We are a young company that sells filling and closing lines in modules to small cosmetics makers.
Three lines are sold, but their first module is missing: the bottle loading cell that puts empty bottles into the line's pucks.

1. An operator stands bottles upright on it in packs of 24. It sets them singly into pucks, at least 7 a minute, for a full 8 hour shift.
2. The first bottle is HDPE, 63 mm across, 152 mm high and 28 g. Its 22 mm neck has a 24.4 mm bead, 145 mm up. Later bottles reach 95 mm width and 250 mm height. Width is changed without tools; small change parts per bottle are acceptable.
3. The puck conveyor passes through the cell from back to front, centred 200 mm from the cell's left end. Keep a strip 140 mm wide free for it. Puck floors are 950 mm above the floor, and nothing on it stands above 975 mm except loaded bottles, which leave at the front. Placing must repeat within 0.5 mm either way.
4. The handling end carries 2 kg, tool and bottle together.
5. Floor space is 2.25 m wide and 2.4 m deep under a 2.5 m ceiling. Mass stays under 550 kg.
6. Supply is 230 V, 16 A, with 2 kW at most, and clean air at 6 bar.
7. Doors stay locked until everything behind them stands still.
8. The hall is at 10 to 35 °C. The cell is wiped daily with neutral cleaner and never hosed.
9. Our own people repair it. Wearing parts come from catalogues, and we must own the motion software.
10. We need 12 a year, the first at a customer in seven months. Aim for €45,000 each to build and €20,000 for all tooling.
11. Our shop machines, prints, welds and forms metal and plastics; regular suppliers cast, mould, forge, grind, coat, cut gears and assemble electronics.

The designer's answer:

**What the brief fixes**

Seven bottles a minute leaves 8.6 s for each. The worst load is a stretched arm with 2 kg at its end, starting and stopping all shift, so I size the joints on rated torque and keep peak torque for emergency stops.

**Decisions**

1. **A four-axis SCARA arm moves the bottles.** A gantry would need a support beyond the puck conveyor, or slides that hang about 0.2 m out over it. An arm reaches both places from one foot. A bought arm would be quicker to get, but its closed controller fails need 9. I build the arm from catalogue motors, reducers and ball screw.

2. **The arm stands on a tower behind the belt.** The first bottle is 305 mm from the shoulder and the puck about 380 mm. Two links of 275 mm reach 550 mm, so the elbow stays well bent at the puck. Two of 200 mm would have only 20 mm of reach left there.

3. **Strain wave reducers, 50:1, drive shoulder and elbow.** At the puck, planetary boxes with 8 arcmin of play give ±0.44 mm from the shoulder and ±0.32 mm from the elbow, together more than the ±0.5 mm allowed. Strain wave units with about 1 arcmin give ±0.1 mm together.
   - Shoulder inertia, from estimated masses: 2.5 × 0.14² + 6.5 × 0.40² + 2 × 0.55² = 1.7 kg m², or 1.9 with the rotors.
   - The quickest swing, 43° in 0.6 s, needs 8.3 rad/s², so 16 N m. The reducer is rated at 25 N m, and the motor gives 1.27 × 50 = 63 N m.
   - The elbow needs under 4 N m against 16 N m rated; its motor gives 0.48 × 50 = 24 N m.
   - The weight tilts the shoulder with about 40 N m and the elbow with 13 N m. Each reducer's own crossed-roller bearing carries this.

4. **One hollow 16 mm shaft lifts and turns.** Two rotary nuts, one for its screw track and one for its splines, keep both motors off the moving shaft.
   - Lift: 150 N × 0.016 m / 2π = 0.38 N m at the nut. Through 48:32 teeth that is 0.25 N m at a 0.32 N m motor. About 2.5 kg accelerated at 4 m/s² needs 35 N. This motor has a brake, because the load would sink.
   - Roll: two 48:20 belt stages give 5.76:1, so 1.8 N m before losses against 1.6 N m rated.
   - The stroke is 350 mm. A 250 mm bottle can hang clear of the 1017 mm high stop post, and a 152 mm one can still be picked from the belt.

5. **The bottle hangs by its bead.** A 45 N air gripper closes acetal pads round the neck, and the bead lies on a ledge, so friction need not carry it. Open by 6.5 mm, the pads' corners are 13.3 mm from the axis and the bead's edge 12.2 mm, so the pads rise past it. A spring opens the jaws, so lost air drops the bottle; at 28 g I accept that. Two flat thumb screws hold each pad, so it is changed by hand; button-head screws would need a key. Their 3.5 mm heads lie in a step in the finger, since on its full outer face they would be the first to touch guard and tower. They take no threadlocker, so they are tried by hand at each daily wipe.

6. **A rotary table makes a single file.** A straight lane for 24 bottles is 24 × 63 = 1.5 m long and has to be filled one by one. A 1000 mm disc takes the pack from a tray. Three fixed ploughs move bottles outward, and a scraper with a spring leaf leads them to a 150 mm belt. The disc stands 1 mm above the belt, so its rim can sag a little and bottles still step down.

7. **Left- and right-hand screws set the lane.** Each 2 mm pitch screw moves both guides about the belt's middle, 4 mm of lane a turn. The lane opens from 67 to 108 mm. A knob at each of two stations has a counter.

8. **A tube frame carries thin panels.** Four 10 mm plate walls would weigh about 205 kg; 1.5 mm panels of that area weigh 31 kg, and the whole tube frame with its tower about 75 kg. The frame is 40 × 40 × 4 mm 304 tube, whose wall holds M4 threads. Braked from full speed, the stretched arm pulls sideways with 4.05 kg m × 70 /s² = 280 N and twists with 56 N m. The worst-placed tower post then takes about 135 N, 0.6 m above the top rail: 81,000 / 5900 = 14 MPa.

9. **The guard is 8 mm clear polycarbonate.** Its 8 mm holes take M6 screws under rubber-faced washers. Over 25 °C the sheet grows 0.6 mm more than steel between the outer front brackets, 512 mm apart; each hole has 1 mm of play all round.

10. **Drives brake first, then lose torque, then the doors unlock.** At 456°/s the shoulder stops in 8.0 / (56 / 1.9) = 0.27 s. Torque is cut after 0.5 s and the locks are freed 2 s later.

11. **Tooling stays small.** Base and both links are sand-cast in A356: three sets of patterns, where die-casting dies would exceed the tooling budget. The outer cover is printed in PA12, since 12 a year do not pay for a mould.

**Cables and air**

The arm's own control board and four identical amplifier boards sit in its base. Plugs are on the boards' top edges, and looped leads let the rack draw out wired. One conduit arches from base to outer link and turns in sleeves at both ends. Gripper air runs down the hollow shaft.

**Bought parts**

Servo motors, reducers, ball screw, nuts, timing belts, both worm gearmotors, gripper, switchgear, hinges, locks, touch panel and camera.

**Making**

- Tube: saw, drill, TIG weld.
- Panels, guides, walls and brackets: laser, then bend or roll where needed. The edges of panels, guides, walls and disc are broken by 0.3 mm.
- Guard sheets: rout, bend the one round corner, and bond.
- Rollers, hub and shafts: turn.
- Clamps, cheeks and tool parts: mill.
- Castings: machine the joint seats after casting, then paint.

**Assembly and service**

1. Weld the frame; fit feet and switchgear, then deck, panels and arm plate.
2. Mount the bottle stop and the finished conveyor.
3. Weld the table stand, fit its drive, tie it to the deck, then add disc, walls and ploughs.
4. Hang the guides.
5. Dowel the arm's base to its plate; add inner link, outer link and tool.
6. Fit the operator box, then guard and doors.

The main switch stays on the frame when the front panel comes off. Motor slots slacken two of the quill's timing belts, and a roller in a slot slackens the third.

**Check against the brief**

1. Rate: planned moves take 6.6 s and closing the jaws about 0.3 s, so 8.7 a minute; to be tested. Shift duty: shoulder torque stays under two thirds of its rating; temperature to be tested. Packs of 24: to be tested. Some may still arch.
2. Width: missed in part. The lane opens to 108 mm and the jaw pads are changed without tools, but the stop pad, which fits each bottle too, is held by two screws that need a key. A hand fixing must take their place. The arm can lower a held bottle close behind the stop post, where a knob would be in its way, and the jaw pads on to the post itself, so the fixing and the zone that keeps the arm off have to be worked out together. Height: missed as yet. The belt's guard opening leaves 295 mm, but a carried 250 mm bottle hangs too low to pass over loaded ones. Its path to the puck must run round the loaded row; whether the tower leaves room for that has to be worked out, and the path then tested. The way off the table, between scraper and wall, opens to only about 98 mm, so how a 95 mm bottle leaves it is to be tested.
3. Conveyor: met. The front opening is 153 mm wide, and left of it the guard ends at 985 mm. Placing: to be tested.
4. Payload: the joint torques suffice; the tilting loads on the reducers' bearings are still to be checked against their catalogue ratings. The tool weighs about 1.5 kg: clamp and yoke 0.5, gripper 0.4, fingers and pads 0.6.
5. Size: width and height met, about 2.00 m and 2.22 m. Depth: missed. The cell alone is 2.13 m deep, handles included, but an arm reaches 0.85 m through an opening up to 120 mm wide, to which the front tunnel must narrow above the pucks. With shoulder and elbow both at the ends of their working swing, the gripper's axis is 0.20 m behind the guard's front and its open fingers 0.08 m nearer, at 0.12 m. The tunnel must stand 0.85 − 0.12 = 0.73 m out, where the handles take 0.10 m, so the depth is at least 2.13 − 0.10 + 0.73 = 2.76 m. Question to the buyer: may this tunnel stand over the puck conveyor, beyond the 2.4 m? Mass: estimated at 420 kg, to be weighed.
6. Supply: the rated outputs are 960 + 240 + 90 + 180 = 1470 W, which leaves 530 W for losses; to be measured. For up to 4 s, though, the arm's supply can give 48 × 30 = 1440 W. The outputs are then 1950 W, and the losses exceed the 50 W left: missed at that peak. The arm's control board must cap the current of its amplifiers, at a value to be worked out before release. Air: met, 6 bar.
7. Locked doors: missed in part. The stop sequence provides for the cell's own drives; to be tested. The puck conveyor is not in this stop circuit and must be tied into it at installation. How that is wired, and whether the conveyor stands still before the locks are freed, 2.5 s after the stop, have to be worked out.
8. Cleaning: met, since stainless steel, aluminium, paint and polycarbonate bear a neutral cleaner. The cabinet has air slots, so it must not be hosed. Temperature: to be tested. The guard's holes let each wall grow along its own plane, but from front to back the walls must flex by about 1.2 mm.
9. Software: ours to write, since the arm's control board is our own; to be tested. Repair: missed in part. Belts, bearings, motors and reducers are catalogue parts, but the jaw pads and the spring leaf wear too, and we make those. Question to the buyer: may these two stay spares from our own shop?
10. Price and tooling: not costed; both sums have to be drawn up from the parts list before release. Sand casting, printing, laser work and stock drives serve them. Seven months: not proven; our own arm is the main risk, and a dated plan for its castings, boards and software has to show whether the time is enough.
11. Shop: met for machining, printing, welding and forming in our shop, and for casting, coating and board assembly at the suppliers. Laser cutting is on neither list. Question to the buyer: who cuts the sheets?

**Weak spots, of which I accept only the last**

- The arm's joints can reach beyond the guard. A software zone keeps it inside, and that zone is not safety-rated. Fixed stops must hold shoulder and elbow to the swing that the work needs; their angles, and whether they bear the shoulder's 1.9 × 8.0² / 2 = 61 J at full speed, have to be worked out, and the arm loses spare reach.
- The bottle openings, and the guard's open underside beyond the cabinet, let a person's arm in. The line needs tunnels and covers there before people work beside it. They must come with the cell, with lengths worked out from ISO 13857, and the front one takes more than the spare floor depth.
- The doors' lower edges are at 872 mm, so the puck conveyor stops the rear one soon after 90°. The front one's handle meets the tunnel just short of 90°.

I have not yet drawn these changes into the model that follows. The joint stops, the tunnels and covers, the stop pad's hand fixing, the puck conveyor's tie to the stop circuit, the tall bottle's path, the cap on the arm's current and the two cost sums all hold up its release.

design.py (build123d, millimetres) builds the pieces and their assembly, and ends with product, the parts list, where each made piece names the folder of its shop programs. Its other words: bodies: what moves as one, the first standing still; joins: how the copies of a body hold; joints: a tree, each at 0 in the pose drawn; stops: copies that meet at the end of a range; couples: gears, screws, belts and cables; cables: drawn only; order: each copy with the way it comes from, and how far; show: about six seconds of the product at work; yearly: how many are made in a year; spec: the ratings, loads, sizes and flows of such a product; drives: what moves each axis; tools: tool points with their payload; unit: two parts of one bought reducer or screw. Part 1 of 7:

FILE: design.py
"""Bottle loading cell: a four-axis SCARA arm in a guard, fed by a belt from a rotary table."""
import math
from functools import cache

from build123d import *


# ---------------------------------------------------------------- cabinet
TUBE, TUBE_WALL, TUBE_R = 40, 4, 5  # the wall holds an M4 thread
PANEL = 1.5
CAB_L, CAB_D, CAB_Z = 1300, 580, 100
DECK, DECK_T = 790, 10
TOWER_W, TOWER_BACK, TOWER_TOP, ARM_PLATE_T = 450, 880, 1362, 15
END_PLATE_T = 12
INSET = PANEL + TUBE / 2
LEG_X = (INSET, TOWER_W - INSET, CAB_L - INSET)
LEG_Y = (INSET, CAB_D - INSET, TOWER_BACK - INSET)
LEG_Z = CAB_Z + END_PLATE_T
TOWER_FRONT = LEG_Y[1] - INSET
RAIL_Z = (LEG_Z + TUBE / 2, DECK - DECK_T - TUBE / 2)
SCREW_Z = (RAIL_Z[0], sum(RAIL_Z) / 2, RAIL_Z[1])
TOWER_SCREW_Z = (830, 1335)
LONG_RAIL, BAY_RAIL = LEG_X[2] - LEG_X[1] - TUBE, LEG_X[1] - LEG_X[0] - TUBE
CROSS_RAIL, WING_RAIL = LEG_Y[1] - LEG_Y[0] - TUBE, LEG_Y[2] - LEG_Y[1] - TUBE
LONG_RAIL_X, CROSS_RAIL_Y, WING_RAIL_Y = (LEG_X[1] + LEG_X[2]) / 2, CAB_D / 2, (LEG_Y[1] + LEG_Y[2]) / 2
LONG_RAIL_HOLE = 340  # from the rail's middle
LONG_RAIL_SCREWS = [(LONG_RAIL_X + s * LONG_RAIL_HOLE, z) for s in (-1, 1) for z in RAIL_Z]
FRONT_SCREWS = [(x, z) for x in LEG_X for z in SCREW_Z]
RIGHT_SCREWS = [(y, z) for y in LEG_Y[:2] for z in SCREW_Z] + [(CROSS_RAIL_Y, z) for z in RAIL_Z]
REAR_SCREWS = [(LEG_X[2], z) for z in SCREW_Z] + LONG_RAIL_SCREWS[:2]
LEFT_SCREWS = [(y, z) for y in LEG_Y[::2] for z in SCREW_Z] + [(y, TOWER_SCREW_Z[1]) for y in LEG_Y[1:]]
TOWER_FRONT_SCREWS = [(x, z) for x in LEG_X[:2] for z in TOWER_SCREW_Z]
TOWER_SIDE_SCREWS = [(y, z) for y in LEG_Y[1:] for z in TOWER_SCREW_Z] + [(WING_RAIL_Y, z) for z in RAIL_Z]
TOWER_BACK_SCREWS = [(x, z) for x in LEG_X[:2] for z in (*SCREW_Z, TOWER_SCREW_Z[1])]
DECK_SCREWS = [(LONG_RAIL_X + s * LONG_RAIL_HOLE, y) for s in (-1, 1) for y in LEG_Y[:2]] + [(x, CROSS_RAIL_Y) for x in LEG_X]
TOWER_POSTS = [(LEG_X[0], LEG_Y[1]), (LEG_X[1], LEG_Y[1]), (LEG_X[1], LEG_Y[2]), (LEG_X[0], LEG_Y[2])]
CAB_LEGS = [(LEG_X[0], LEG_Y[0], 0), (LEG_X[1], LEG_Y[0], 0), (LEG_X[2], LEG_Y[0], 90), (LEG_X[2], LEG_Y[1], 180)]  # x, y, turn
CAB_FEET = [CAB_LEGS[i][:2] for i in (0, 2, 3)] + [TOWER_POSTS[i] for i in (0, 2, 3)]
ISOLATOR = (945, 605)  # x, z
ISOLATOR_Y, ISOLATOR_PLATE_T, ISOLATOR_L, ISOLATOR_SHAFT = LEG_Y[0] + TUBE / 2, 3, 60, 6  # the switch stays on the frame when the panel comes off
ISOLATOR_HOLES = [(-18, 0), (18, 0)]
FRAME_STUD, PANEL_STUD, STUD_FLANGE = (ISOLATOR[0], 690), (800, 660), 2  # x, z: earth
REAR_GLANDS = [(1238, z) for z in (230, 470)]  # x, z: mains, table motor and earth
TOWER_GLANDS = [(x, 700) for x in (70, 130, 265, 385)]  # x, z: rear door, valve and gripper, air from and to the cock
REGULATOR, VALVE = (330, 580), (200, 580)  # x, z on the tower's back, outside the switchgear's room
REGULATOR_HOLES, VALVE_HOLES = [(-17, 0), (17, 0)], [(0, -30), (0, 30)]
CAMERA, CAMERA_EYE, CAMERA_L, CAMERA_HOLES = (214, 1025), 26, 60, [(-17, -17), (17, 17)]  # x, z: it looks out of the tower at the first bottle
LEFT_GLAND, RIGHT_GLAND = (70, 680), (330, 715)  # y, z: door switch, belt motor
DECK_GLANDS = [(648, 192), (676, 192)]
AIR_COCK = (963, 110)
POST_WAY, ARM_WAY, ARM_WAY_Y = (32, 32), (120, 32), TOWER_BACK - 32  # for cables, through the deck and the arm plate
RATING_PLATE, RATING_PLATE_T = (447, 578, 170, 100), 1  # y, z, width, height
BUTTON_HOLE, GLAND_HOLE = 22.3, 16.2  # IEC 60947-5-1 mounting hole; M16 gland

# switchgear
GEAR_PLATE_Y, GEAR_PLATE_T, GEAR_PLATE_W = LEG_Y[1] - TUBE / 2, 4, 720
DIN_Z, DIN_L, DIN_H, DIN_HOLES = (560, 330), 680, 7.5, range(-320, 321, 160)  # top hat rail 35 x 7.5, EN 60715
DIN_Y = GEAR_PLATE_Y - GEAR_PLATE_T
MODULES = {  # x, rail, width, height, depth
    "Arm supply": (610, 0, 110, 125, 150), "Logic supply": (705, 0, 40, 125, 113), "Contactor": (770, 0, 45, 68, 75),
    "Breaker": (900, 0, 36, 85, 70), "End clamp": (549, 0, 12, 50, 35), "Shunt regulator": (948, 0, 36, 120, 110), "Belt inverter": (1010, 0, 68, 128, 110), "Table inverter": (1110, 0, 68, 128, 120),
    "Controller": (620, 1, 130, 100, 71), "Network switch": (720, 1, 30, 115, 78), "Safety relay": (790, 1, 45, 100, 114),
    "Terminal block": (900, 1, 120, 50, 45), "Branch breaker": (1020, 1, 42, 127, 115)}
CONTACTOR_PITCH, END_CLAMP_PITCH, EARTH_STUD = 50, MODULES["Arm supply"][2] + MODULES["End clamp"][2], (950, 190)

# ---------------------------------------------------------------- guard
GUARD_T, GUARD_R = 8, 24
GUARD_X, GUARD_D, GUARD_TOP, GUARD_HEM = (-340, 605), 980, 2215, 985
PUCK_NOTCH = (-215, -62, 1258)  # x from, x to, top
BELT_NOTCH = (194, 420, 1230)  # y from, y to, top
DOOR_X, DOOR_Z, DOOR_GAP = (-8, 535), (872, 2135), 3
HINGE_X, HINGE_Z, HINGE_H, HINGE_W, HINGE_T = DOOR_X[0] - DOOR_GAP / 2, (1012, 1508, 2004), 98, 27, 14
HINGE_HOLES, HINGE_PLUG = [(18, -32), (18, 32)], 48
HANDLE_X, HANDLE_OUT, HANDLE_D, HANDLE_Z, HANDLE_BLOCK, HANDLE_SOCKET = 510, 85, 28, (1100, 1905), 35, 20
REAR_HANDLE_OUT = 45
CATCH = (480, DOOR_Z[1] + 18)
CATCH_HOLES = [(CATCH[0] + s * 14, CATCH[1]) for s in (-1, 1)]
STRIKE_Z, STRIKE_H, STRIKE_T = DOOR_Z[1] - 12, 16, 5
LOCK = (CATCH[0], DOOR_Z[0] + 20)  # x, z of the pin that the guard lock holds; the lock is the door's lower stop too
LOCK_HOLES = [(LOCK[0], z) for z in (815, 845)]
STRIKE_HOLES, PIN_HOLES = ([(x, z) for x, _ in CATCH_HOLES] for z in (STRIKE_Z, LOCK[1]))
BRACKET_W, BRACKET_LEG, BRACKET_T, BRACKET_HOLE = 45, 42, 3, 26
FRONT_BRACKETS, SIDE_BRACKETS = (40, 292, 552), (125, 500)
STAY_Z, STAY_D, STAY_L = 815, 16, GUARD_D - GUARD_T - TOWER_BACK + PANEL
STAYS = [(x, STAY_Z) for x in LEG_X[:2]]
GUARD_HOLE, SOFT_WASHER_T = 8, 3  # the polycarbonate has room to grow under washers with a rubber face

# ---------------------------------------------------------------- operator box
POST_D, POST_WALL, POST_R, POST_AT, POST_CRANK, POST_KNEE, POST_TOP = 42.4, 3, 65, (650, 475), 150, 1225, 1490
POST_FLANGE, POST_FLANGE_T, POST_PCD = 84, 8, 64
POST_FOOT = DECK + 5  # the tube ends inside its flange, which leaves room for the weld
BOX_W, BOX_H, BOX_DEEP, LID_D, BOX_T, BOX_Z = 280, 300, 150, 19.5, 2, 1445
LID_LAP, BOX_FLOOR_T, GASKET_W, GASKET_T, GASKET_GAP = 5, 5, 6, 3, 2  # the lid laps over the box and squeezes its gasket by a third
BODY_W, BODY_H, BODY_D, BODY_Z = BOX_W - 2 * LID_LAP, BOX_H - 2 * LID_LAP, BOX_DEEP - BOX_T - GASKET_GAP, BOX_Z + LID_LAP
BOX_PILLARS = [(sx * (BOX_W / 2 - 16), sy * (BOX_H / 2 - 16)) for sx in (-1, 1) for sy in (-1, 1)]
SCREEN_Z, SCREEN_W, SCREEN_H, SCREEN_CUT = 33, 202, 148, (177, 123)
SCREEN_HOLES = [(sx * 95, SCREEN_Z + sy * 60) for sx in (-1, 1) for sy in (-1, 1)]
BUTTON_X, BUTTON_Z = (-72, -14, 32, 85), -88
BOX_SOCKET = (-90, 50)  # on the right side: height, from the back

# ---------------------------------------------------------------- conveyor
BELT_Y, BELT_TOP, BELT_W, BELT_T = 310, 935, 150, 2
ROLLER_X, ROLLER_D, ROLLER_L = (180, 1405), 56, 152
CROWN = 0.4  # the outer quarters of each roller fall by this, which centres the belt
ROLLER_Z = BELT_TOP - BELT_T - ROLLER_D / 2
BEAM_W, BEAM_H, BEAM_X, SLIDER_T = 156, 52, (215, 1370), 2
BEAM_SLOT = 7
CHEEK_T, CHEEK_L, CHEEK_SLOTS, CHEEK_SENSOR = 12, 130, (70, 110), 35
CHEEK_SLOT, TAKE_UP_GAP, TAKE_UP_HOLES, JACK_DROP, JACK_L, JACK_THREAD = 20, 10, (12, 34), 18, 30, 12  # jack screws stretch and track the belt
ROLLER_BEARING, ROLLER_NECK, ROLLER_FLOAT = (15, 32, 9), BEAM_W / 2 - 1, 1.5  # 6002; the room of its wave washer takes up the beam's tolerance
GEARBOX_PCD, GEARBOX_L, GEARBOX_BORE, GEARBOX_PILOT, WORM_OFFSET, WORM_Y = 56, 70, 14, 28, 28, 38
SUPPORT_X, SUPPORT_W, SUPPORT_T, SUPPORT_FOOT, SUPPORT_HOLE = (480, 1080), 40, 5, 48, 34
SENSOR_X, SENSOR_Z, SENSOR_PLATE_T = (ROLLER_X[0] + CHEEK_SENSOR, 640, 938), 947, 3
LANE, GUIDE_T, GUIDE_Z, GUIDE_X = 67, 4, (940, 997), (268, 1215)
SCRAPER_X, SCRAPER_ANGLE, SCRAPER_L, SCRAPER_R = 1153, 55, 140, 32
LEAF_T, LEAF_Z, LEAF_FOOT, LEAF_R, LEAF_ANGLE, LEAF_L = 0.15, (945, 970), 18, 10, 35, 112  # spring-hard strip: 70 from the wall, and 0.1 N bends it 40, so no pair of bottles can arch on it
LEAF_HOLES, LEAF_BACK = [(11, 6), (11, 19)], LEAF_FOOT + 3  # along and down the leaf; from the scraper's tip
STATION_X, UPRIGHT_Y, UPRIGHT_D, UPRIGHT_TOP = (383, 828), (185, 410), 14, 1318
CROSS_Z, CROSS_D, CROSS_Y, CLAMP, CLAMP_PITCH = 1252, 10, (45, 520), 30, 28
CROSS_LEAD, GUIDE_NUT, ROD_COLLAR, KNOB_SOCKET = 2, (22, 20), (20, 10), 14  # Tr 10 x 2; diameter and length of its nuts and DIN 705 collars
COUNTER_L, COUNTER_SLEEVE, COUNTER_PIN = 30, 14, 10.5
CLAMP_BACK, CLAMP_END, NUT_CLAMP_END = -UPRIGHT_D / 2 - 8, CLAMP_PITCH + CROSS_D / 2 + 8, CLAMP_PITCH + GUIDE_NUT[0] / 2 + 8
HANGER_Y = [BELT_Y + s * (LANE / 2 + GUIDE_T + UPRIGHT_D / 2) for s in (-1, 1)]
HANGER_Z = (GUIDE_Z[0] + 5, CROSS_Z + 20)
GUIDE_TRAVEL = (CLAMP / 2 + BELT_Y - HANGER_Y[1], UPRIGHT_Y[1] - (CLAMP + GUIDE_NUT[1]) / 2 - ROD_COLLAR[1] - 0.05 - HANGER_Y[1])  # of each guide, in and out
STOP_X, STOP_POST, STOP_PLATE_Z, STOP_BLOCK_H, STOP_TOP, STOP_PAD_Z = 105, 30, (815, 825), 45, 1017, (940, 975)
STOP_FEET = [(x, BELT_Y + s * 48) for x in (215, 315) for s in (-1, 1)] + [(60, BELT_Y)]
STOP_BLOCK_SCREWS = [(45, -25), (45, 25)]
BOTTLE_D, BOTTLE_H, NECK_D, BEAD_Z, BOTTLE_X, BOTTLE_PITCH = 63, 152, 22, 145, 214, 64.5
BOTTLES = [(BOTTLE_X + i * BOTTLE_PITCH, BELT_Y) for i in range(16)] + [(1226, 357), (1280, 416)]  # the last stands on the disc

# ---------------------------------------------------------------- rotary table, in its own frame
TABLE_AT, TABLE_TURN = (1155, 893), 4
DISC_D, DISC_T, BACKING_D, BACKING_T = 1000, 3, 960, 8
HUB_D, HUB_T, HUB_L, HUB_BOSS, HUB_PILOT, HUB_PCD, HUB_PIN, HUB_PIN_Z = 98, 12, 45, 50, 40, 76, 6, 16
TIE_W, TIE_L, TIE_T = 180, 75, 8  # it ties the stand to the deck
DISC_TOP = BELT_TOP + 1  # the rim sags under its own weight, and bottles still step down on to the belt
BACKING_Z = DISC_TOP - DISC_T - BACKING_T
STAND, STAND_Z, STAND_RAIL_Z = 270, (100, 825), (185, 500, 805)
STAND_LEGS = [(STAND, -STAND), (STAND, STAND), (-STAND, STAND), (-STAND, -STAND)]
STAND_STUD = (STAND, 50)  # earth, under the right top rail
SPOKE_FROM, WALL_R, WALL_T, WALL_Z = 300, 503, 3, (940, 1040)
RIGHT_WALL, LEFT_WALL, TONGUE = (-73, 48), (132, 266), (34, 10, 170)  # angles; the tongue's angle, radius and length
WALL_POST_T, WALL_SCREW_Z, BRIDGE_Z, BRIDGE_T = 10, (965, 1005), 1260, 8
APRON_R, APRON_H = 488, 63
APRON_Z, APRON_SCREW_Z = STAND_Z[1] + TUBE, (895, 914)
MOTOR_PLATE_T, TABLE_SHAFT_D, TABLE_BEARING_H, TABLE_GEAR_H, TABLE_GEAR_PCD = 8, 25, 36, 110, 85
TABLE_BEARING_HOLES = [(sx * 35, sy * 35) for sx in (-1, 1) for sy in (-1, 1)]  # UCF205
PADDLE_W, PADDLE_T, PADDLE_FOOT, PADDLE_ROD_D = 52, 3, 950, 12
BRIDGE_PADDLES, BRIDGE_CROSS, SWING_TURN, SWING_PADDLES, PADDLE_TURNS = (75, 280), 250, 80, (-220, 185), (60, 65, -10, -10)
# Three ploughs at the paddles' feet hand the bottles outward: from radius 42 to 235, from 224 to 365, and from 302 to 420, into the scraper's row. Behind the wall
PLOUGH_T, PLOUGH_Z = 2, (945, 995)
CENTRE_PLOUGH, MIDDLE_PLOUGH, RIM_PLOUGH = (150, -85, 32), (250, -1, 45), (280, 53, 10)  # radius and angles from the paddle's edge; radius, angle and tail
PADDLE_TIP, SWING_DROP, PADDLE_ROD_L = 1207, 18, 110
TRAY_W, TRAY_Y, TRAY_H, TRAY_T = 730, (400, 1110), 142, 2
INSERT_SCREWS, INSERT_D, INSERT_SCREW_Z = (0, 120), 34, 31.5  # the bearing's two set screws
TRAY_BEAM_X, TRAY_BEAM_T, COLUMN_Y, COLUMN_D, COLUMN_Z, TRIPOD_R = 215, 5, 835, 48.3, 140, 205

# ---------------------------------------------------------------- arm
ARM_AT, ARM_Z = (TOWER_W / 2, 615), TOWER_TOP + ARM_PLATE_T
LINK_1 = LINK_2 = 275
J1_POSE, J2_POSE, J4_POSE = -78, 99, 114
J1_RANGE, J2_RANGE, J4_RANGE, STROKE, QUILL_UP = 136, 148, 720, 350, 35
BASE_R, BASE_BACK, BASE_H, BASE_WALL, BASE_BOSS, BASE_FOOT, BASE_DRAFT = 67, 200, 228, 8, 243, 12, 1.2
BASE_BOLTS = [(x, s * 78) for x in (20, -165) for s in (-1, 1)]
BASE_DOWELS = [(-70, -78), (-70, 78)]
BASE_BORE, BASE_SPOT, SPOT_FACE, BASE_WINDOW = 88, 16, 1.5, (84, 22, 200)  # the window in the back: width, from, to
BASE_PANEL_SCREWS = [(s * 30, z) for s in (-1, 1) for z in (15, 208)]
BASE_SOCKETS, BASE_PANEL_T = [(-20, 184), (20, 184), (0, 158), (-27, 158), (27, 158)], 3  # 48 V, 24 V, stop circuit, Ethernet, air
BASE_SIDE_SCREWS, BASE_LABEL = [(-175, 24), (-175, 210)], (-136, 72, 60, 40)  # x, z; x, z, width, height
J1_STOPS = [(70 * math.cos(math.radians(148)), s * 70 * math.sin(math.radians(148))) for s in (-1, 1)]
CONDUIT_X, CONDUIT_D, CONDUIT_BORE, CONDUIT_POST_H, CONDUIT_PCD = -148, 26, 20, 125, 38
SWIVEL_H, GLAND_H, SLEEVE_H, SLEEVE_FLOOR = 40, 6, 26, 12  # the fittings at the conduit's ends, and the sleeves that turn on them
BOARD_W, BOARD_H, BOARD_R, BOARD_T, BOARD_Z, BOARD_GAP = 78, 116, 3, 1.6, 84, 22
RJ45_AT = (33.4, 40.5)
PLUG_X = {"supply": 29, "motor": 11, "encoder": -6, "bus": -26, "logic": -9, "stop": 3, "dome": 14.5}  # along the top edge of each board, where a hand reaches them
BOARD_HOLES = [(s * 34, y) for s in (-1, 1) for y in (-53, 28)]
FLANGE_D, FLANGE_T, FLANGE_SPIGOT, FLANGE_PCD, GEAR_RECESS, SEAL_DEPTH = 107, 12, 3, 98, 2, 1.15
# strain wave units: outside, circular spline, its bolt circle, output bolt circle, flexspline, length
GEAR_1, GEAR_2 = (90, 70, 62, 84, 50.8, 33.5), (80, 60, 54, 74, 43.2, 32.5)
SPLINE_SCREWS, OUTPUT_SCREWS = (16, 11.25), 12  # count and first angle; count
HUB_BORE, HUB_SEAL = 48, (52, 1.5)
# servo motors: flange, pilot, bolt circle, screw, shaft, case length
SERVO_1, SERVO_2, SERVO_3 = (60, 50, 70, 5, 14, 80), (40, 30, 46, 4, 8, 68), (40, 30, 46, 4, 8, 50)
SHAFT_L, SHAFT_STEP, EAR_T, ENCODER_H, BRAKE_H = 30, 12, 6, 17, 18
INNER_Z, HUB_1, HUB_2 = 278, (60, -32, 19), (50, -12, 37)  # above the base's foot; radius, from, to
INNER_ROWS = [(25, 50, -25, 16), (70, 48, -25, 15), (115, 43, -24, 14), (160, 40, -21, 14), (205, 39, -12.5, 19), (250, 40, -6, 32)]  # x, half width, bottom, top
INNER_RIB = (142, 149)  # x from, x to
BLEND = 3  # in the castings' inside corners
CAP_D, CAP_T, CAP_PCD = 94, 2, 62
OUTER_Z, OUTER_R, OUTER_H, OUTER_WALL, FLOOR, PAD = 320, (62.5, 50.5), 54, 5, 6, 8
J2_BOSS, J2_SEAT, NUT_PAD = 4, 2, 2
J2_STOPS = [(60 * math.cos(math.radians(20)), s * 60 * math.sin(math.radians(20))) for s in (-1, 1)]
SEAT_1, SEAT_2 = BASE_BOSS + FLANGE_T - GEAR_RECESS + GEAR_1[5] - INNER_Z, OUTER_Z - J2_SEAT - GEAR_2[5] - INNER_Z
# cover: height, rear radius, front centre, front radius
COVER_ROWS = [(24, 66, 275, 54), (42, 66, 275, 54), (58, 65.5, 275, 53.5), (71, 64, 275, 49), (79, 62.5, 272, 41), (82, 62, 250, 41), (85, 61.5, 215, 44),
              (94, 59.5, 192, 46), (110, 56, 178, 45), (127, 52, 168, 43), (138, 47, 164, 39), (142, 39, 162, 32)]
COVER_WALL, COVER_TOP, COVER_SEAM, COVER_LAY = 2.5, 142, (46, 31), 45
COVER_SCREWS = [(x, s * y) for x, y in ((125, 40), (208, 35)) for s in (-1, 1)]
GLAND_X, AIR_X, DOME_X = 5, 48, 112
# quill drive
J4_MOTOR_X, IDLER_X, J3_MOTOR_X = 55, 115, 166
BELT_PITCH, BIG_TEETH, J3_TEETH, J4_TEETH, PULLEY_W, LEVEL_A, LEVEL_B = 3, 48, 32, 20, 12, 9, 22.5
DRIVE_Z, DRIVE_T, MOTOR_PLATE = 37, 8, 4
DRIVE_POSTS = [(x, s * y) for x, y in ((98, 40), (232, 35)) for s in (-1, 1)]
DRIVE_POST_D, DRIVE_POST_Z, SPIGOT_D, SPIGOT_L = 12, 12, 8, 3  # spigots at both ends of the posts line the drive plate up with the link
MOTOR_SLOTS, MOTOR_SLOT, MOTOR_WINDOW = [(sx * 11, sy * 30) for sx in (-1, 1) for sy in (-1, 1)], 16, (-21, 36)
IDLER_BEARING, TENSION_BEARING = (8, 16, 5), (10, 19, 5)  # 688, 6800
IDLER_FLOAT = 1  # the room of the wave washer over the upper bearing
TENSIONER, TENSION_Z, WASHER_T = (215, 2.5), LEVEL_A + 1, 1.6
PULLEY_KEY = (2, 2, 10)  # DIN 6885
NUT_D, NUT_FLANGE, NUT_FLANGE_T, NUT_PCD, NUT_ROTOR, PULLEY_PCD = 48, 64, 6, 56, 38, 28
SPLINE_END, SCREW_END, LEAD = -31, 74.5, 16
QUILL_D, QUILL_BORE, QUILL_Z, COLLAR_D, COLLAR_H = 16, 11, (-131, 408), 24, 12
BUFFER_T, OVERTRAVEL = 4, 2  # the stroke ends this far from a buffer on each collar
LIFT_TRAVEL = (QUILL_UP - STROKE - OVERTRAVEL, QUILL_UP + OVERTRAVEL)
COLLAR_Z = (SPLINE_END - LIFT_TRAVEL[1] - BUFFER_T - COLLAR_H, SCREW_END - LIFT_TRAVEL[0] + BUFFER_T)
# tool, from the end of the quill
CLAMP_SIZE, YOKE_H, YOKE_W, YOKE_WEB = (76, 50, 28), 81, 50, 13
CLAMP_SCREWS, CLAMP_SLIT, CLAMP_WEB = [(-16, -13), (-16, 13)], 3, 8
GRIPPER_W, GRIPPER_D, GRIPPER_Z = 52, 34, (-104, -36)
JAW_TRAVEL = (-0.5, 6.5)  # the pads meet the neck before the jaws meet their stop
JAW_SLIDE, JAW_TRACK = (-26, 24), 5.5  # each jaw's slide, beside the other's: 45 N at the pads put 150 N on its ends
GRIPPER_HOLES = [(-17, -70), (17, -70)]
FINGER_Z, FINGER_W, FINGER_X, FINGER_KNEE, FINGER_END = -122, 20, (8, 22, 56, 71), (-160, -172), -298
FINGER_HOLES = [(15, -5), (15, 5)]
FINGER_STEP = (67.5, -248)  # x, z: below it the heads of the pad's thumb screws lie within the finger's outline
PAD_Z, PAD_X, PAD_W, PAD_SCREW_Z, HELD_Z, SHOULDER_ROOM = (-302, -252), 67, 44, (-262, -288), -415, 138
PAD_HOLES = [(17, -272), (41, -272)]  # x, z

# ---------------------------------------------------------------- sizes that follow from those above
BRACKET_FEET = [(x, GUARD_T + BRACKET_HOLE) for x in FRONT_BRACKETS] + [(GUARD_X[1] - GUARD_T - BRACKET_HOLE, y) for y in SIDE_BRACKETS]
SUPPORT_SCREW_X = [x + s * SUPPORT_W / 4 for x in SUPPORT_X for s in (-1, 1)]
SUPPORT_FEET = [(x, BELT_Y + s * (BEAM_W / 2 + SUPPORT_HOLE)) for x in SUPPORT_SCREW_X for s in (-1, 1)]
CHEEK_SCREW_X = [x + s * u for x, s in zip(ROLLER_X, (1, -1)) for u in CHEEK_SLOTS]
TAKE_UP_X = ROLLER_X[0] + CHEEK_L + TAKE_UP_GAP
TAKE_UP_SCREW_X = [TAKE_UP_X + u for u in TAKE_UP_HOLES]
BEARING_SEAT = ROLLER_NECK + ROLLER_BEARING[2] - BEAM_W / 2
UPRIGHTS = [(x, y) for x in STATION_X for y in UPRIGHT_Y]
LEAF_SEAT = Pos(SCRAPER_X, GUIDE_T + SCRAPER_R, LEAF_Z[1] - GUIDE_Z[0]) * Rot(Z=SCRAPER_ANGLE) * Pos(SCRAPER_L - LEAF_BACK, -GUIDE_T - SCRAPER_R) * Rot(X=180)
DIN_SCREWS = [(LONG_RAIL_X + x, z) for z in DIN_Z for x in DIN_HOLES]
AIR_UNIT_HOLES = [(at[0] + x, at[1] + z) for at, holes in ((REGULATOR, REGULATOR_HOLES), (VALVE, VALVE_HOLES)) for x, z in holes]
HANDLE_HOLES = [(HANDLE_X, HANDLE_Z[0] + HANDLE_BLOCK / 2), (HANDLE_X, HANDLE_Z[1] - HANDLE_BLOCK / 2)]
BRIDGE_SCREWS = [(s * (WALL_R + WALL_T + WALL_POST_T / 2), y) for s in (-1, 1) for y in (-11, 11)]
SHOULDER_Z = STAND_Z[1] + MOTOR_PLATE_T + TABLE_BEARING_H
TABLE = Pos(*TABLE_AT) * Rot(Z=TABLE_TURN)
TIE_HOLES = [(s * (TIE_W / 2 - 20), 20 - STAND - TUBE / 2 - TIE_L) for s in (-1, 1)]
TIE_FEET = [tuple((TABLE * Pos(*hole)).position)[:2] for hole in TIE_HOLES]
BASE_SIDES = [Pos(Y=s * BASE_R) * Rot(X=s * BASE_DRAFT) for s in (-1, 1)]
IDLER_KEYS = [Location(Plane((IDLER_BEARING[0] / 2 - 1.2, 0, z + PULLEY_W / 2), x_dir=(0, 0, 1), z_dir=(1, 0, 0))) for z in (LEVEL_A, LEVEL_B)]
ROLLER_KEY = Location(Plane((GEARBOX_BORE / 2 - 3, 0, 125), x_dir=(0, 0, 1), z_dir=(1, 0, 0)))
TABLE_KEY = Location(Plane((TABLE_SHAFT_D / 2 - 4, 0, -100), x_dir=(0, 0, 1), z_dir=(1, 0, 0)))
# worm gearboxes: diameter, length, bolt circle, first bolt, thread, sleeve, centre distance, worm's height, motor flange
BELT_WORM, TABLE_WORM = (72, GEARBOX_L, GEARBOX_PCD, 45, 5, 24, WORM_OFFSET, WORM_Y, 50), (110, TABLE_GEAR_H, TABLE_GEAR_PCD, 0, 6, 38, 45, 68, 75)
BELT_MOTOR, TABLE_MOTOR = (120, 130), (125, 110)  # diameter, length to the cowl

LEAD_IN, SLIP, TIGHT = 0.5, 0.02, -0.01  # of seats: the chamfer, H7 on a pilot, N7 on a bearing
EDGE_BREAK = 0.3  # on the cut edges of sheets that a hand meets
PITCH = {3: 0.5, 4: 0.7, 5: 0.8, 6: 1, 8: 1.25, 10: 1.5, 12: 1.75}
CLEAR = {3: 3.4, 4: 4.5, 5: 5.5, 6: 6.6, 8: 9, 10: 11, 12: 13.5}
PX, NX, PY, NY, PZ, NZ = (1, 0, 0), (-1, 0, 0), (0, 1, 0), (0, -1, 0), (0, 0, 1), (0, 0, -1)
UP, DOWN, CUT = (Align.CENTER, Align.CENTER, Align.MIN), (Align.CENTER, Align.CENTER, Align.MAX), Mode.SUBTRACT


# ================================================================ features that many pieces share
def facing(way, points):
    """Places at the points, with +z along way: the mouths of holes, and the screws in them."""
    return [Location(Plane(p, z_dir=way)) for p in points]


def level(z, points):
    return [(x, y, z) for x, y in points]


def about(centre, points):
    return [(centre[0] + x, centre[1] + y) for x, y in points]


def polar(r, angle):
    return r * math.cos(math.radians(angle)), r * math.sin(math.radians(angle))


def ring(pcd, count, start=0, x=0, y=0):
    return [(x + u, y + v) for u, v in (polar(pcd / 2, start + 360 * i / count) for i in range(count))]


def drill(way, points, d, depth):
    with Locations(*facing(way, points)):
        Cylinder(d / 2, depth, align=DOWN, mode=CUT)


def tap(way, points, d, depth):
    """A blind thread, with the core hole three pitches deeper."""
    drill(way, points, d, depth)
    drill(way, points, round(d - PITCH[d], 1), depth + 3 * PITCH[d])


def sink(way, points, d, depth):
    """A clearance hole with the countersink of an ISO 10642 head."""
    drill(way, points, CLEAR[d], depth)
    with Locations(*facing(way, points)):
        Cone(d / 2, 1.12 * d + 0.1, 0.62 * d + 0.1, align=DOWN, mode=CUT)


def seat(way, point, d, depth):
    """A bored seat with its lead-in."""
    drill(way, [point], d, depth)
    with Locations(*facing(way, [point])):
        Cone(d / 2 - LEAD_IN, d / 2 + LEAD_IN, 2 * LEAD_IN, align=DOWN, mode=CUT)


def block(x, y, z, mode=Mode.ADD):
    with Locations((min(x), min(y), min(z))):
        Box(abs(x[1] - x[0]), abs(y[1] - y[0]), abs(z[1] - z[0]), align=Align.MIN, mode=mode)


def round_bar(d, z0, z1, at=((0, 0),), mode=Mode.ADD):
    with Locations(*level(min(z0, z1), at)):
        Cylinder(d / 2, abs(z1 - z0), align=UP, mode=mode)


def both(size):
    return -size / 2, size / 2


def outline(*corners):
    """A face through corners (x, y), or (x, y, radius) where they are rounded."""
    face = Face(Wire.make_polygon([c[:2] for c in corners]))
    face = face if face.normal_at().Z > 0 else Face(Wire.make_polygon([c[:2] for c in corners[::-1]]))
    for x, y, r in (c for c in corners if len(c) == 3 and c[2]):
        face = face.fillet_2d(r, [face.vertices().sort_by_distance((x, y, 0))[0]])
    return face


def oblong(x, y, r=0):
    return outline((x[0], y[0], r), (x[1], y[0], r), (x[1], y[1], r), (x[0], y[1], r))


def pear(r0, x, r1):
    """The face round a circle r0 at the origin and a circle r1 at x."""
    a = math.degrees(math.acos((r0 - r1) / x))
    (u0, v0), (u1, v1) = polar(r0, a), polar(r1, a)
    return Face(Wire([Edge.make_three_point_arc((u0, v0), (-r0, 0), (u0, -v0)), Edge.make_line((u0, -v0), (x + u1, -v1)),
                      Edge.make_three_point_arc((x + u1, -v1), (x + r1, 0), (x + u1, v1)), Edge.make_line((x + u1, v1), (u0, v0))]))


def round_face(d):
    return Face(Wire.make_circle(d / 2))


def slot_face(w, h):
    return round_face(w) if w == h else pear(h / 2, w - h, h / 2).translate((h / 2 - w / 2, 0, 0))


def plate(face, thickness, *holes):
    """A flat piece with through holes, given as (diameter, points)."""
    with BuildPart() as flat:
        extrude(face, thickness, dir=PZ)
        for d, points in holes:
            drill(PZ, level(thickness, points), d, thickness)
    return flat.part


def deburred(sheet, t):
    """A flat or formed sheet, t thick, with the edges of its outline, windows and slots broken on both faces."""
    with BuildPart() as piece:
        add(sheet)
        cuts = [f for f in piece.faces() if 2 * f.area < t * sum(e.length for e in f.edges())]
        rims = {e for f in cuts for e in f.edges()}
        wires = [w for f in piece.faces() if f not in cuts and f.area > 100 * t * t for w in (f.outer_wire(), *f.inner_wires().filter_by(lambda w: w.edges().filter_by(GeomType.LINE)))]
        chamfer([e for w in wires for e in w.edges() if e in rims], EDGE_BREAK)
    return piece.part


def spin(*corners, mode=Mode.ADD):
    """Revolves corners (radius, z) about z."""
    revolve(Plane.XZ * outline(*corners), Axis.Z, mode=mode)


def pipe(d, wall, length):
    with BuildPart() as tube:
        round_bar(d, 0, length)
        round_bar(d - 2 * wall, 0, length, mode=CUT)
    return tube.part


def square_tube(z0, z1):
    extrude(Pos(Z=z0) * oblong(both(TUBE), both(TUBE), TUBE_R), z1 - z0)
    extrude(Pos(Z=z0) * oblong(both(TUBE - 2 * TUBE_WALL), both(TUBE - 2 * TUBE_WALL), TUBE_R - TUBE_WALL), z1 - z0, mode=CUT)


def hexagon(flats, z0, z1, mode=Mode.ADD):
    extrude(Pos(Z=z0) * outline(*ring(flats / math.cos(math.pi / 6), 6)), z1 - z0, dir=PZ, mode=mode)


def angle_section(foot, height, t):
    """A bent angle: the foot along +x, the upright along +y, the inside radius one thickness."""
    return outline((0, 0, 2 * t), (foot, 0), (foot, t), (t, t, t), (t, height), (0, height))


def pan(w, d, height, t, open_front=False):
    """A floor w x d with folded sides; the sides at +-x close the corners."""
    bend, front = 2 * t, -d / 2 + (0 if open_front else 2 * t)
    block(both(w - 2 * bend), (front, d / 2 - bend), (0, t))
    for s in (-1, 1):
        extrude(Plane((s * w / 2, 0, 0), x_dir=(-s, 0, 0), z_dir=(0, s, 0)).offset(front if s > 0 else bend - d / 2) * angle_section(3 * t, height, t), d / 2 - bend - front)
        block((s * (w / 2 - t), s * w / 2), both(d), (bend + t, height))
        if s > 0 or not open_front:
            extrude(Plane((0, s * d / 2, 0), x_dir=(0, -s, 0), z_dir=(-s, 0, 0)) * angle_section(3 * t, height, t), w / 2 - bend, both=True)
            block(both(w - 2 * t - 1), (s * (d / 2 - t), s * d / 2), (bend + t, height))


# ================================================================ standard parts
@cache
def make_cap_screw(d, length):
    head, key = {3: (5.5, 2.5), 4: (7, 3), 5: (8.5, 4), 6: (10, 5), 8: (13, 6), 10: (16, 8)}[d]
    with BuildPart() as screw:
        round_bar(head, 0, d)
        round_bar(d, -length, 0)
        hexagon(key, d / 2, d, CUT)
    return screw.part


@cache
def make_button_screw(d, length):
    head, high, key = {3: (5.7, 1.65, 2), 4: (7.6, 2.2, 2.5), 5: (9.5, 2.75, 3), 6: (10.5, 3.3, 4), 8: (14, 4.4, 5)}[d]
    with BuildPart() as screw:
        spin((0, -length), (d / 2, -length), (d / 2, 0), (head / 2, 0), (head / 2, high / 5), (0.3 * head, high), (0, high))
        hexagon(key, 0.4 * high, high, CUT)
    return screw.part


@cache
def make_flat_screw(d, length):
    with BuildPart() as screw:
        spin((0, -length), (d / 2, -length), (d / 2, -0.62 * d - 0.1), (1.12 * d, -0.1), (0, -0.1))
        hexagon(2 * d / 3, -0.4 * d, 0, CUT)
    return screw.part


@cache
def make_set_screw(d, length):
    with BuildPart() as screw:
        round_bar(d, -length, 0)
        hexagon(d / 2, -min(d, length) / 2, 0, CUT)
    return screw.part


@cache
def make_thumb_screw(d, length):
    """The flat kind, with a coarse knurl."""
    head, high = {4: (16, 3.5)}[d]
    with BuildPart() as screw:
        round_bar(head, 0, high)
        round_bar(d, -length, 0)
        round_bar(1, 0, high, ring(head, 24), CUT)
    return screw.part


@cache
def make_nut(d, flats, high):
    with BuildPart() as nut:
        hexagon(flats, 0, high)
        round_bar(d, 0, high, mode=CUT)
    return nut.part


@cache
def make_washer(bore, d, t):
    return pipe(d, (d - bore) / 2, t)


@cache
def make_dowel(d, length):
    with BuildPart() as pin:
        round_bar(d, 0, length)
        chamfer(pin.edges().filter_by(GeomType.CIRCLE), 0.6)
    return pin.part


@cache
def make_wave_washer(bore, d, t, room):
    """Three waves, 0.2 higher each way than the room from z = 0 in which it presses."""
    rise = (room - t) / 2 + 0.2
    rims = [Edge.make_spline([(*polar(size / 2, a), (room - t) / 2 + rise * math.cos(math.radians(3 * a))) for a in range(0, 360, 15)], periodic=True) for size in (bore, d)]
    with BuildPart() as spring:
        add(Solid.extrude(Face.make_surface_from_curves(*rims), (0, 0, t)))
    return spring.part


@cache
def make_weld_stud():
    with BuildPart() as stud:
        round_bar(13, 0, STUD_FLANGE)
        round_bar(6, 0, STUD_FLANGE + 12)
    return stud.part


@cache
def make_key(w, h, length):
    with BuildPart() as key:
        with BuildSketch():
            SlotOverall(length, w)
        extrude(amount=h)
    return key.part


@cache
def make_o_ring(bore, cord):
    with BuildPart() as seal:
        Torus((bore + cord) / 2, cord / 2)
    return seal.part


@cache
def make_race(size, outer):  # the row of balls is drawn as a ring on the inner race
    bore, d, width = size
    land = bore / 2 + 0.16 * (d - bore)
    with BuildPart() as race:
        round_bar(d if outer else 2 * land, 0, width)
        round_bar(2 * (land + SLIP) if outer else bore, 0, width, mode=CUT)
        with Locations((0, 0, width / 2)):
            Torus(land, 0.06 * (d - bore) + SLIP * outer, mode=CUT if outer else Mode.ADD)
    return race.part


@cache
def make_foot(height):
    with BuildPart() as foot:
        spin((0, 0), (32, 0), (32, 8, 4), (12, 22, 10), (9, 32), (6, 32), (6, height), (0, height))
        hexagon(17, 32, 40)
    return foot.part


@cache
def make_gland(d, bore, thread):
    """A cable gland; its thread points to -z."""
    with BuildPart() as gland:
        hexagon(d + 4, 0, 5)
        spin((0, -thread), (d / 2, -thread), (d / 2, 0), (d / 2 + 1.5, 0), (d / 2 + 1.5, 22, 4), (0, 22))
        round_bar(bore, -thread, 22, mode=CUT)
    return gland.part


def make_grommet(w, h, depth):
    """It lines a hole w x h; its lip lies on z = 0."""
    with BuildPart() as grommet:
        for grow, z0, z1, mode in ((0, -depth, 0, Mode.ADD), (6, 0, 2, Mode.ADD), (-4, -depth, 2, CUT)):
            extrude(Pos(Z=z0) * slot_face(w + grow, h + grow), z1 - z0, dir=PZ, mode=mode)
    return grommet.part


@cache
def make_operator(kind, barrel=16):
    """The head of a 22 mm control; its threaded barrel points to -z."""
    with BuildPart() as head:
        round_bar(22, -barrel, 0)
        if kind == "stop":
            spin((0, 0), (14, 0), (14, 18), (20, 20), (20, 30, 6), (0, 33))
        elif kind == "isolator":
            spin((0, 0), (23, 0), (23, 12, 4), (0, 12))
            extrude(Pos(Z=12) * oblong(both(12), both(46), 5), 16)
            block(both(ISOLATOR_SHAFT + 0.2), both(ISOLATOR_SHAFT + 0.2), (-barrel, 0), CUT)
            with Locations((0, 0, -barrel)):  # the funnel finds the switch's shaft
                Cone(8, 3, 6, align=UP, mode=CUT)
        else:
            spin((0, 0), (14.5, 0), (14.5, 11, 1.5), (11.5, 11), (11.5, 12.5), (0, 12.5))
        if kind == "key":
            extrude(Plane.YZ * oblong(both(22), (12, 40), 6), 1.5, both=True)
            extrude(Plane.YZ * oblong((-52, -6), (24, 44), 8), 4, both=True)
    return head.part


@cache
def make_contact_block(w, h, depth):
    """What screws on to a control's barrel behind the panel."""
    with BuildPart() as body:
        extrude(oblong(both(w), both(h), 2), depth, dir=NZ)
        round_bar(22, -18, 0, mode=CUT)
    return body.part


# ================================================================ cabinet
def post(top, holes):
    with BuildPart() as leg:
        square_tube(0, top - LEG_Z)
        for d, z, depth in holes:
            drill(NY, [(0, -TUBE / 2, z - LEG_Z)], d, depth)
            drill(NX, [(-TUBE / 2, 0, z - LEG_Z)], d, depth)
    return leg.part


@cache
def make_cabinet_leg():
    return post(DECK - DECK_T, [(4, z, TUBE_WALL) for z in SCREW_Z])


@cache
def make_tower_post():
    return post(TOWER_TOP - END_PLATE_T, [(4, z, TUBE_WALL) for z in (*SCREW_Z, *TOWER_SCREW_Z)] + [(CLEAR[6], STAY_Z, TUBE)])


def rail(length, holes=(0,)):
    """Along z; threads for the panels in both sides, and holes for the deck's bolts, which also vent it."""
    with BuildPart() as tube:
        square_tube(*both(length))
        drill(PY, [(0, TUBE / 2, z) for z in holes], CLEAR[6], TUBE)
        for s in (-1, 1):
            drill((s, 0, 0), [(s * TUBE / 2, 0, z) for z in holes], 4, TUBE_WALL)
    return tube.part


@cache
def make_long_rail():
    return rail(LONG_RAIL, (-LONG_RAIL_HOLE, LONG_RAIL_HOLE))


@cache
def make_cross_rail():
    return rail(CROSS_RAIL)


@cache
def make_wing_rail():
    return rail(WING_RAIL)


def vented_tube(length):
    with BuildPart() as tube:
        square_tube(*both(length))
        drill(NY, [(0, -TUBE / 2, 0)], 4.5, TUBE_WALL)
    return tube.part


@cache
def make_bay_rail():
    return vented_tube(BAY_RAIL)


@cache
def make_tube_end():
    return plate(oblong(both(TUBE), both(TUBE), TUBE_R), END_PLATE_T, (12, [(0, 0)]))


def make_floor_sheet():
    edge = 14
    with BuildPart() as floor:
        extrude(outline((edge, edge), (CAB_L - edge, edge), (CAB_L - edge, CAB_D - edge), (TOWER_W - edge, CAB_D - edge), (TOWER_W - edge, TOWER_BACK - edge), (edge, TOWER_BACK - edge)), PANEL)
        for x, y in CAB_FEET:
            block((x - 30, x + 30), (y - 30, y + 30), (0, PANEL), CUT)
        for i in range(8):  # air inlet
            extrude(oblong((700, 1000), (200 + 20 * i, 206 + 20 * i), 2.5), PANEL, mode=CUT)
    return deburred(floor.part, PANEL)


def make_deck():
    x, y = TOWER_W - PANEL + 0.5, LEG_Y[1] - TUBE / 2 - 0.5
    with BuildPart() as deck:
        extrude(outline((PANEL, PANEL), (CAB_L - PANEL, PANEL), (CAB_L - PANEL, CAB_D - PANEL), (x, CAB_D - PANEL), (x, y), (PANEL, y)), DECK_T)
        sink(PZ, level(DECK_T, DECK_SCREWS), 6, DECK_T)
        drill(PZ, level(DECK_T, BRACKET_FEET + SUPPORT_FEET + STOP_FEET), 6, DECK_T)
        drill(PZ, level(DECK_T, TIE_FEET), 8, DECK_T)
        drill(PZ, level(DECK_T, UPRIGHTS), CLEAR[8], DECK_T)
        drill(PZ, level(DECK_T, ring(POST_PCD, 4, 45, *POST_AT)), CLEAR[6], DECK_T)
        drill(PZ, level(DECK_T, [POST_AT]), POST_WAY[0], DECK_T)
        drill(PZ, level(DECK_T, DECK_GLANDS), GLAND_HOLE, DECK_T)
        drill(PZ, level(DECK_T, [AIR_COCK]), BUTTON_HOLE, DECK_T)
    return deck.part


def make_arm_plate():
    with BuildPart() as top:
        extrude(oblong((0, TOWER_W), (TOWER_FRONT, TOWER_BACK), 3), ARM_PLATE_T)
        sink(PZ, level(ARM_PLATE_T, TOWER_POSTS), 12, ARM_PLATE_T)
        drill(PZ, level(ARM_PLATE_T, [(ARM_AT[0] + v, ARM_AT[1] - u) for u, v in BASE_BOLTS + BASE_DOWELS]), 8, ARM_PLATE_T)
        extrude(Pos(ARM_AT[0], ARM_WAY_Y) * slot_face(*ARM_WAY), ARM_PLATE_T, dir=PZ, mode=CUT)
    return top.part


def make_front_panel():
    return deburred(plate(oblong((0, CAB_L), (CAB_Z, DECK)), PANEL, (CLEAR[4], FRONT_SCREWS), (BUTTON_HOLE, [ISOLATOR])), PANEL)


def make_right_panel():
    return deburred(plate(oblong((PANEL, CAB_D - PANEL), (CAB_Z, DECK)), PANEL, (CLEAR[4], RIGHT_SCREWS), (GLAND_HOLE, [RIGHT_GLAND])), PANEL)


def make_rear_panel():
    return deburred(plate(oblong((TOWER_W, CAB_L), (CAB_Z, DECK)), PANEL, (CLEAR[4], REAR_SCREWS), (GLAND_HOLE, REAR_GLANDS)), PANEL)


def make_left_panel():
    back = TOWER_BACK - PANEL
    face = outline((PANEL, CAB_Z), (back, CAB_Z), (back, TOWER_TOP), (TOWER_FRONT, TOWER_TOP), (TOWER_FRONT, DECK), (PANEL, DECK))
    return deburred(plate(face, PANEL, (CLEAR[4], LEFT_SCREWS), (GLAND_HOLE, [LEFT_GLAND])), PANEL)


def make_tower_front():
    return deburred(plate(oblong((PANEL, TOWER_W - PANEL), (DECK, TOWER_TOP)), PANEL, (CLEAR[4], TOWER_FRONT_SCREWS + about(CAMERA, CAMERA_HOLES)), (CAMERA_EYE + 0.5, [CAMERA])), PANEL)


def make_tower_side():
    back = TOWER_BACK - PANEL
    face = outline((CAB_D, CAB_Z), (back, CAB_Z), (back, TOWER_TOP), (TOWER_FRONT, TOWER_TOP), (TOWER_FRONT, DECK), (CAB_D, DECK))
    return deburred(plate(face, PANEL, (CLEAR[4], TOWER_SIDE_SCREWS)), PANEL)


def make_tower_back():
    with BuildPart() as panel:
        add(plate(oblong((0, TOWER_W), (CAB_Z, TOWER_TOP)), PANEL, (CLEAR[4], TOWER_BACK_SCREWS + AIR_UNIT_HOLES), (STAY_D + 2, STAYS), (GLAND_HOLE, TOWER_GLANDS)))
        for i in range(8):  # air outlet
            extrude(oblong((100, TOWER_W - 100), (780 + 20 * i, 786 + 20 * i), 2.5), PANEL, mode=CUT)
    return deburred(panel.part, PANEL)


def make_rating_plate():
    return deburred(plate(oblong(both(RATING_PLATE[2]), both(RATING_PLATE[3]), 6), RATING_PLATE_T), RATING_PLATE_T)


def make_isolator_plate():
    x, z = ISOLATOR
    return plate(oblong((x - 50, x + 50), (z - 35, RAIL_Z[1] + 10), 5), ISOLATOR_PLATE_T, (12, [ISOLATOR]), (CLEAR[4], about(ISOLATOR, ISOLATOR_HOLES)))


def make_isolator():
    """It is screwed to its plate at z = 0; its square shaft reaches into the handle on the front panel."""
    with BuildPart() as switch:
        extrude(oblong(both(48), both(48), 2), ISOLATOR_L, dir=NZ)
        block(both(ISOLATOR_SHAFT), both(ISOLATOR_SHAFT), (0, ISOLATOR_Y + ISOLATOR_PLATE_T - 2))
        drill(PZ, level(0, ISOLATOR_HOLES), 4, 8)
    return switch.part


def make_air_regulator():
    """Its back is z = 0; the knob stands above, the bowl and its drain below, the gauge in front."""
    with BuildPart() as unit:
        extrude(oblong(both(50), both(44), 3), 50)
        round_bar(36, 50, 64)
        for way, d, length in ((PY, 34, 70), (NY, 40, 95), (NY, 12, 110)):
            with Locations(*facing(way, [(0, 0, 25)])):
                Cylinder(d / 2, length, align=UP)
        drill(NZ, level(0, REGULATOR_HOLES), 4, 9)
    return unit.part


def make_gripper_valve():
    with BuildPart() as valve:
        extrude(oblong(both(22), both(90), 2), 40)
        drill(NZ, level(0, VALVE_HOLES), 4, 9)
    return valve.part

def make_camera():
    """Its face is z = 0; lens and ring lamp look along +z."""
    with BuildPart() as camera:
        extrude(oblong(both(45), both(45), 3), CAMERA_L, dir=NZ)
        round_bar(CAMERA_EYE, 0, PANEL)
        drill(PZ, [(0, 0, PANEL)], 14, 2)
        drill(PZ, level(0, CAMERA_HOLES), 4, 9)
        round_bar(12, -CAMERA_L - 12, -CAMERA_L, [(-11, 0), (11, 0)])  # M12 sockets
    return camera.part


def make_gear_plate():
    x = (LONG_RAIL_X - GEAR_PLATE_W / 2, LONG_RAIL_X + GEAR_PLATE_W / 2)
    return plate(oblong(x, (RAIL_Z[0] - 15, RAIL_Z[1] + 10), 5), GEAR_PLATE_T, (CLEAR[4], LONG_RAIL_SCREWS), (4, DIN_SCREWS), (CLEAR[6], [EARTH_STUD]))


@cache
def make_din_rail():
    half = [(13.5, 0), (13.5, DIN_H - 1), (17.5, DIN_H - 1), (17.5, DIN_H), (12.5, DIN_H), (12.5, 1)]
    with BuildPart() as hat:
        extrude(Plane.YZ * outline(*half, *[(-y, z) for y, z in half[::-1]]), DIN_L / 2, both=True)
        drill(PZ, [(x, 0, 1) for x in DIN_HOLES], CLEAR[4], 1)
    return hat.part


@cache
def make_module(name):
    """A device on the rail: z = 0 is the rail's face, and two hooks reach behind its edges."""
    w, h, depth = MODULES[name][2:]
    with BuildPart() as case:
        block(both(w), both(h), (0, 0.7 * depth))
        block(both(w), both(0.6 * h), (0, depth))
        for s in (-1, 1):
            extrude(Plane.YZ * outline((s * 17.5, 0), (s * 19, 0), (s * 19, -4), (s * 17.9, -4), (s * 16.9, -1), (s * 17.5, -1)), w / 2, both=True)
            count = int(w // 11)
            drill(PZ, [((i - (count - 1) / 2) * 10, s * 0.4 * h, 0.7 * depth) for i in range(count)], 4, 3)  # terminal screws
    return case.part


# ================================================================ guard
def door_wall(face, holes):
    hinges = [(HINGE_X - u, z + v) for z in HINGE_Z for u, v in HINGE_HOLES]
    with BuildPart() as wall:
        add(plate(face, GUARD_T, (GUARD_HOLE, hinges + LOCK_HOLES + holes)))
        extrude(oblong((DOOR_X[0] - DOOR_GAP, DOOR_X[1] + DOOR_GAP), (DOOR_Z[0] - DOOR_GAP, DOOR_Z[1] + DOOR_GAP), 20 + DOOR_GAP), GUARD_T, mode=CUT)
    return wall.part


def make_guard_front():
    left, right, top, (n0, n1, notch) = GUARD_X[0], GUARD_X[1] - GUARD_R, GUARD_TOP - GUARD_T, PUCK_NOTCH
    face = outline((left, GUARD_HEM), (n0, GUARD_HEM, 20), (n0, notch, 20), (n1, notch, 20), (n1, DECK, 20), (right, DECK), (right, top), (left, top))
    return door_wall(face, [(x, DECK + BRACKET_HOLE) for x in FRONT_BRACKETS] + CATCH_HOLES)


def make_guard_corner():
    with BuildPart() as corner:
        revolve(Plane.XZ * oblong((GUARD_R - GUARD_T, GUARD_R), (0, GUARD_TOP - GUARD_T - DECK)), Axis.Z, 90)
    return corner.part


def make_guard_right():
    top, (n0, n1, notch) = GUARD_TOP - GUARD_T, BELT_NOTCH
    face = outline((GUARD_R, DECK), (n0, DECK), (n0, notch, 20), (n1, notch, 20), (n1, DECK), (GUARD_D, DECK), (GUARD_D, top), (GUARD_R, top))
    return plate(face, GUARD_T, (GUARD_HOLE, [(y, DECK + BRACKET_HOLE) for y in SIDE_BRACKETS]))


def make_guard_left():
    return plate(oblong((GUARD_T, GUARD_D), (GUARD_HEM, GUARD_TOP - GUARD_T)), GUARD_T)


def make_guard_back():
    left, right, top, step = GUARD_X[0] + GUARD_T, GUARD_X[1] - GUARD_T, GUARD_TOP - GUARD_T, PUCK_NOTCH[1]
    return door_wall(outline((left, GUARD_HEM), (step, GUARD_HEM, 20), (step, DECK, 20), (right, DECK), (right, top), (left, top)), STAYS)
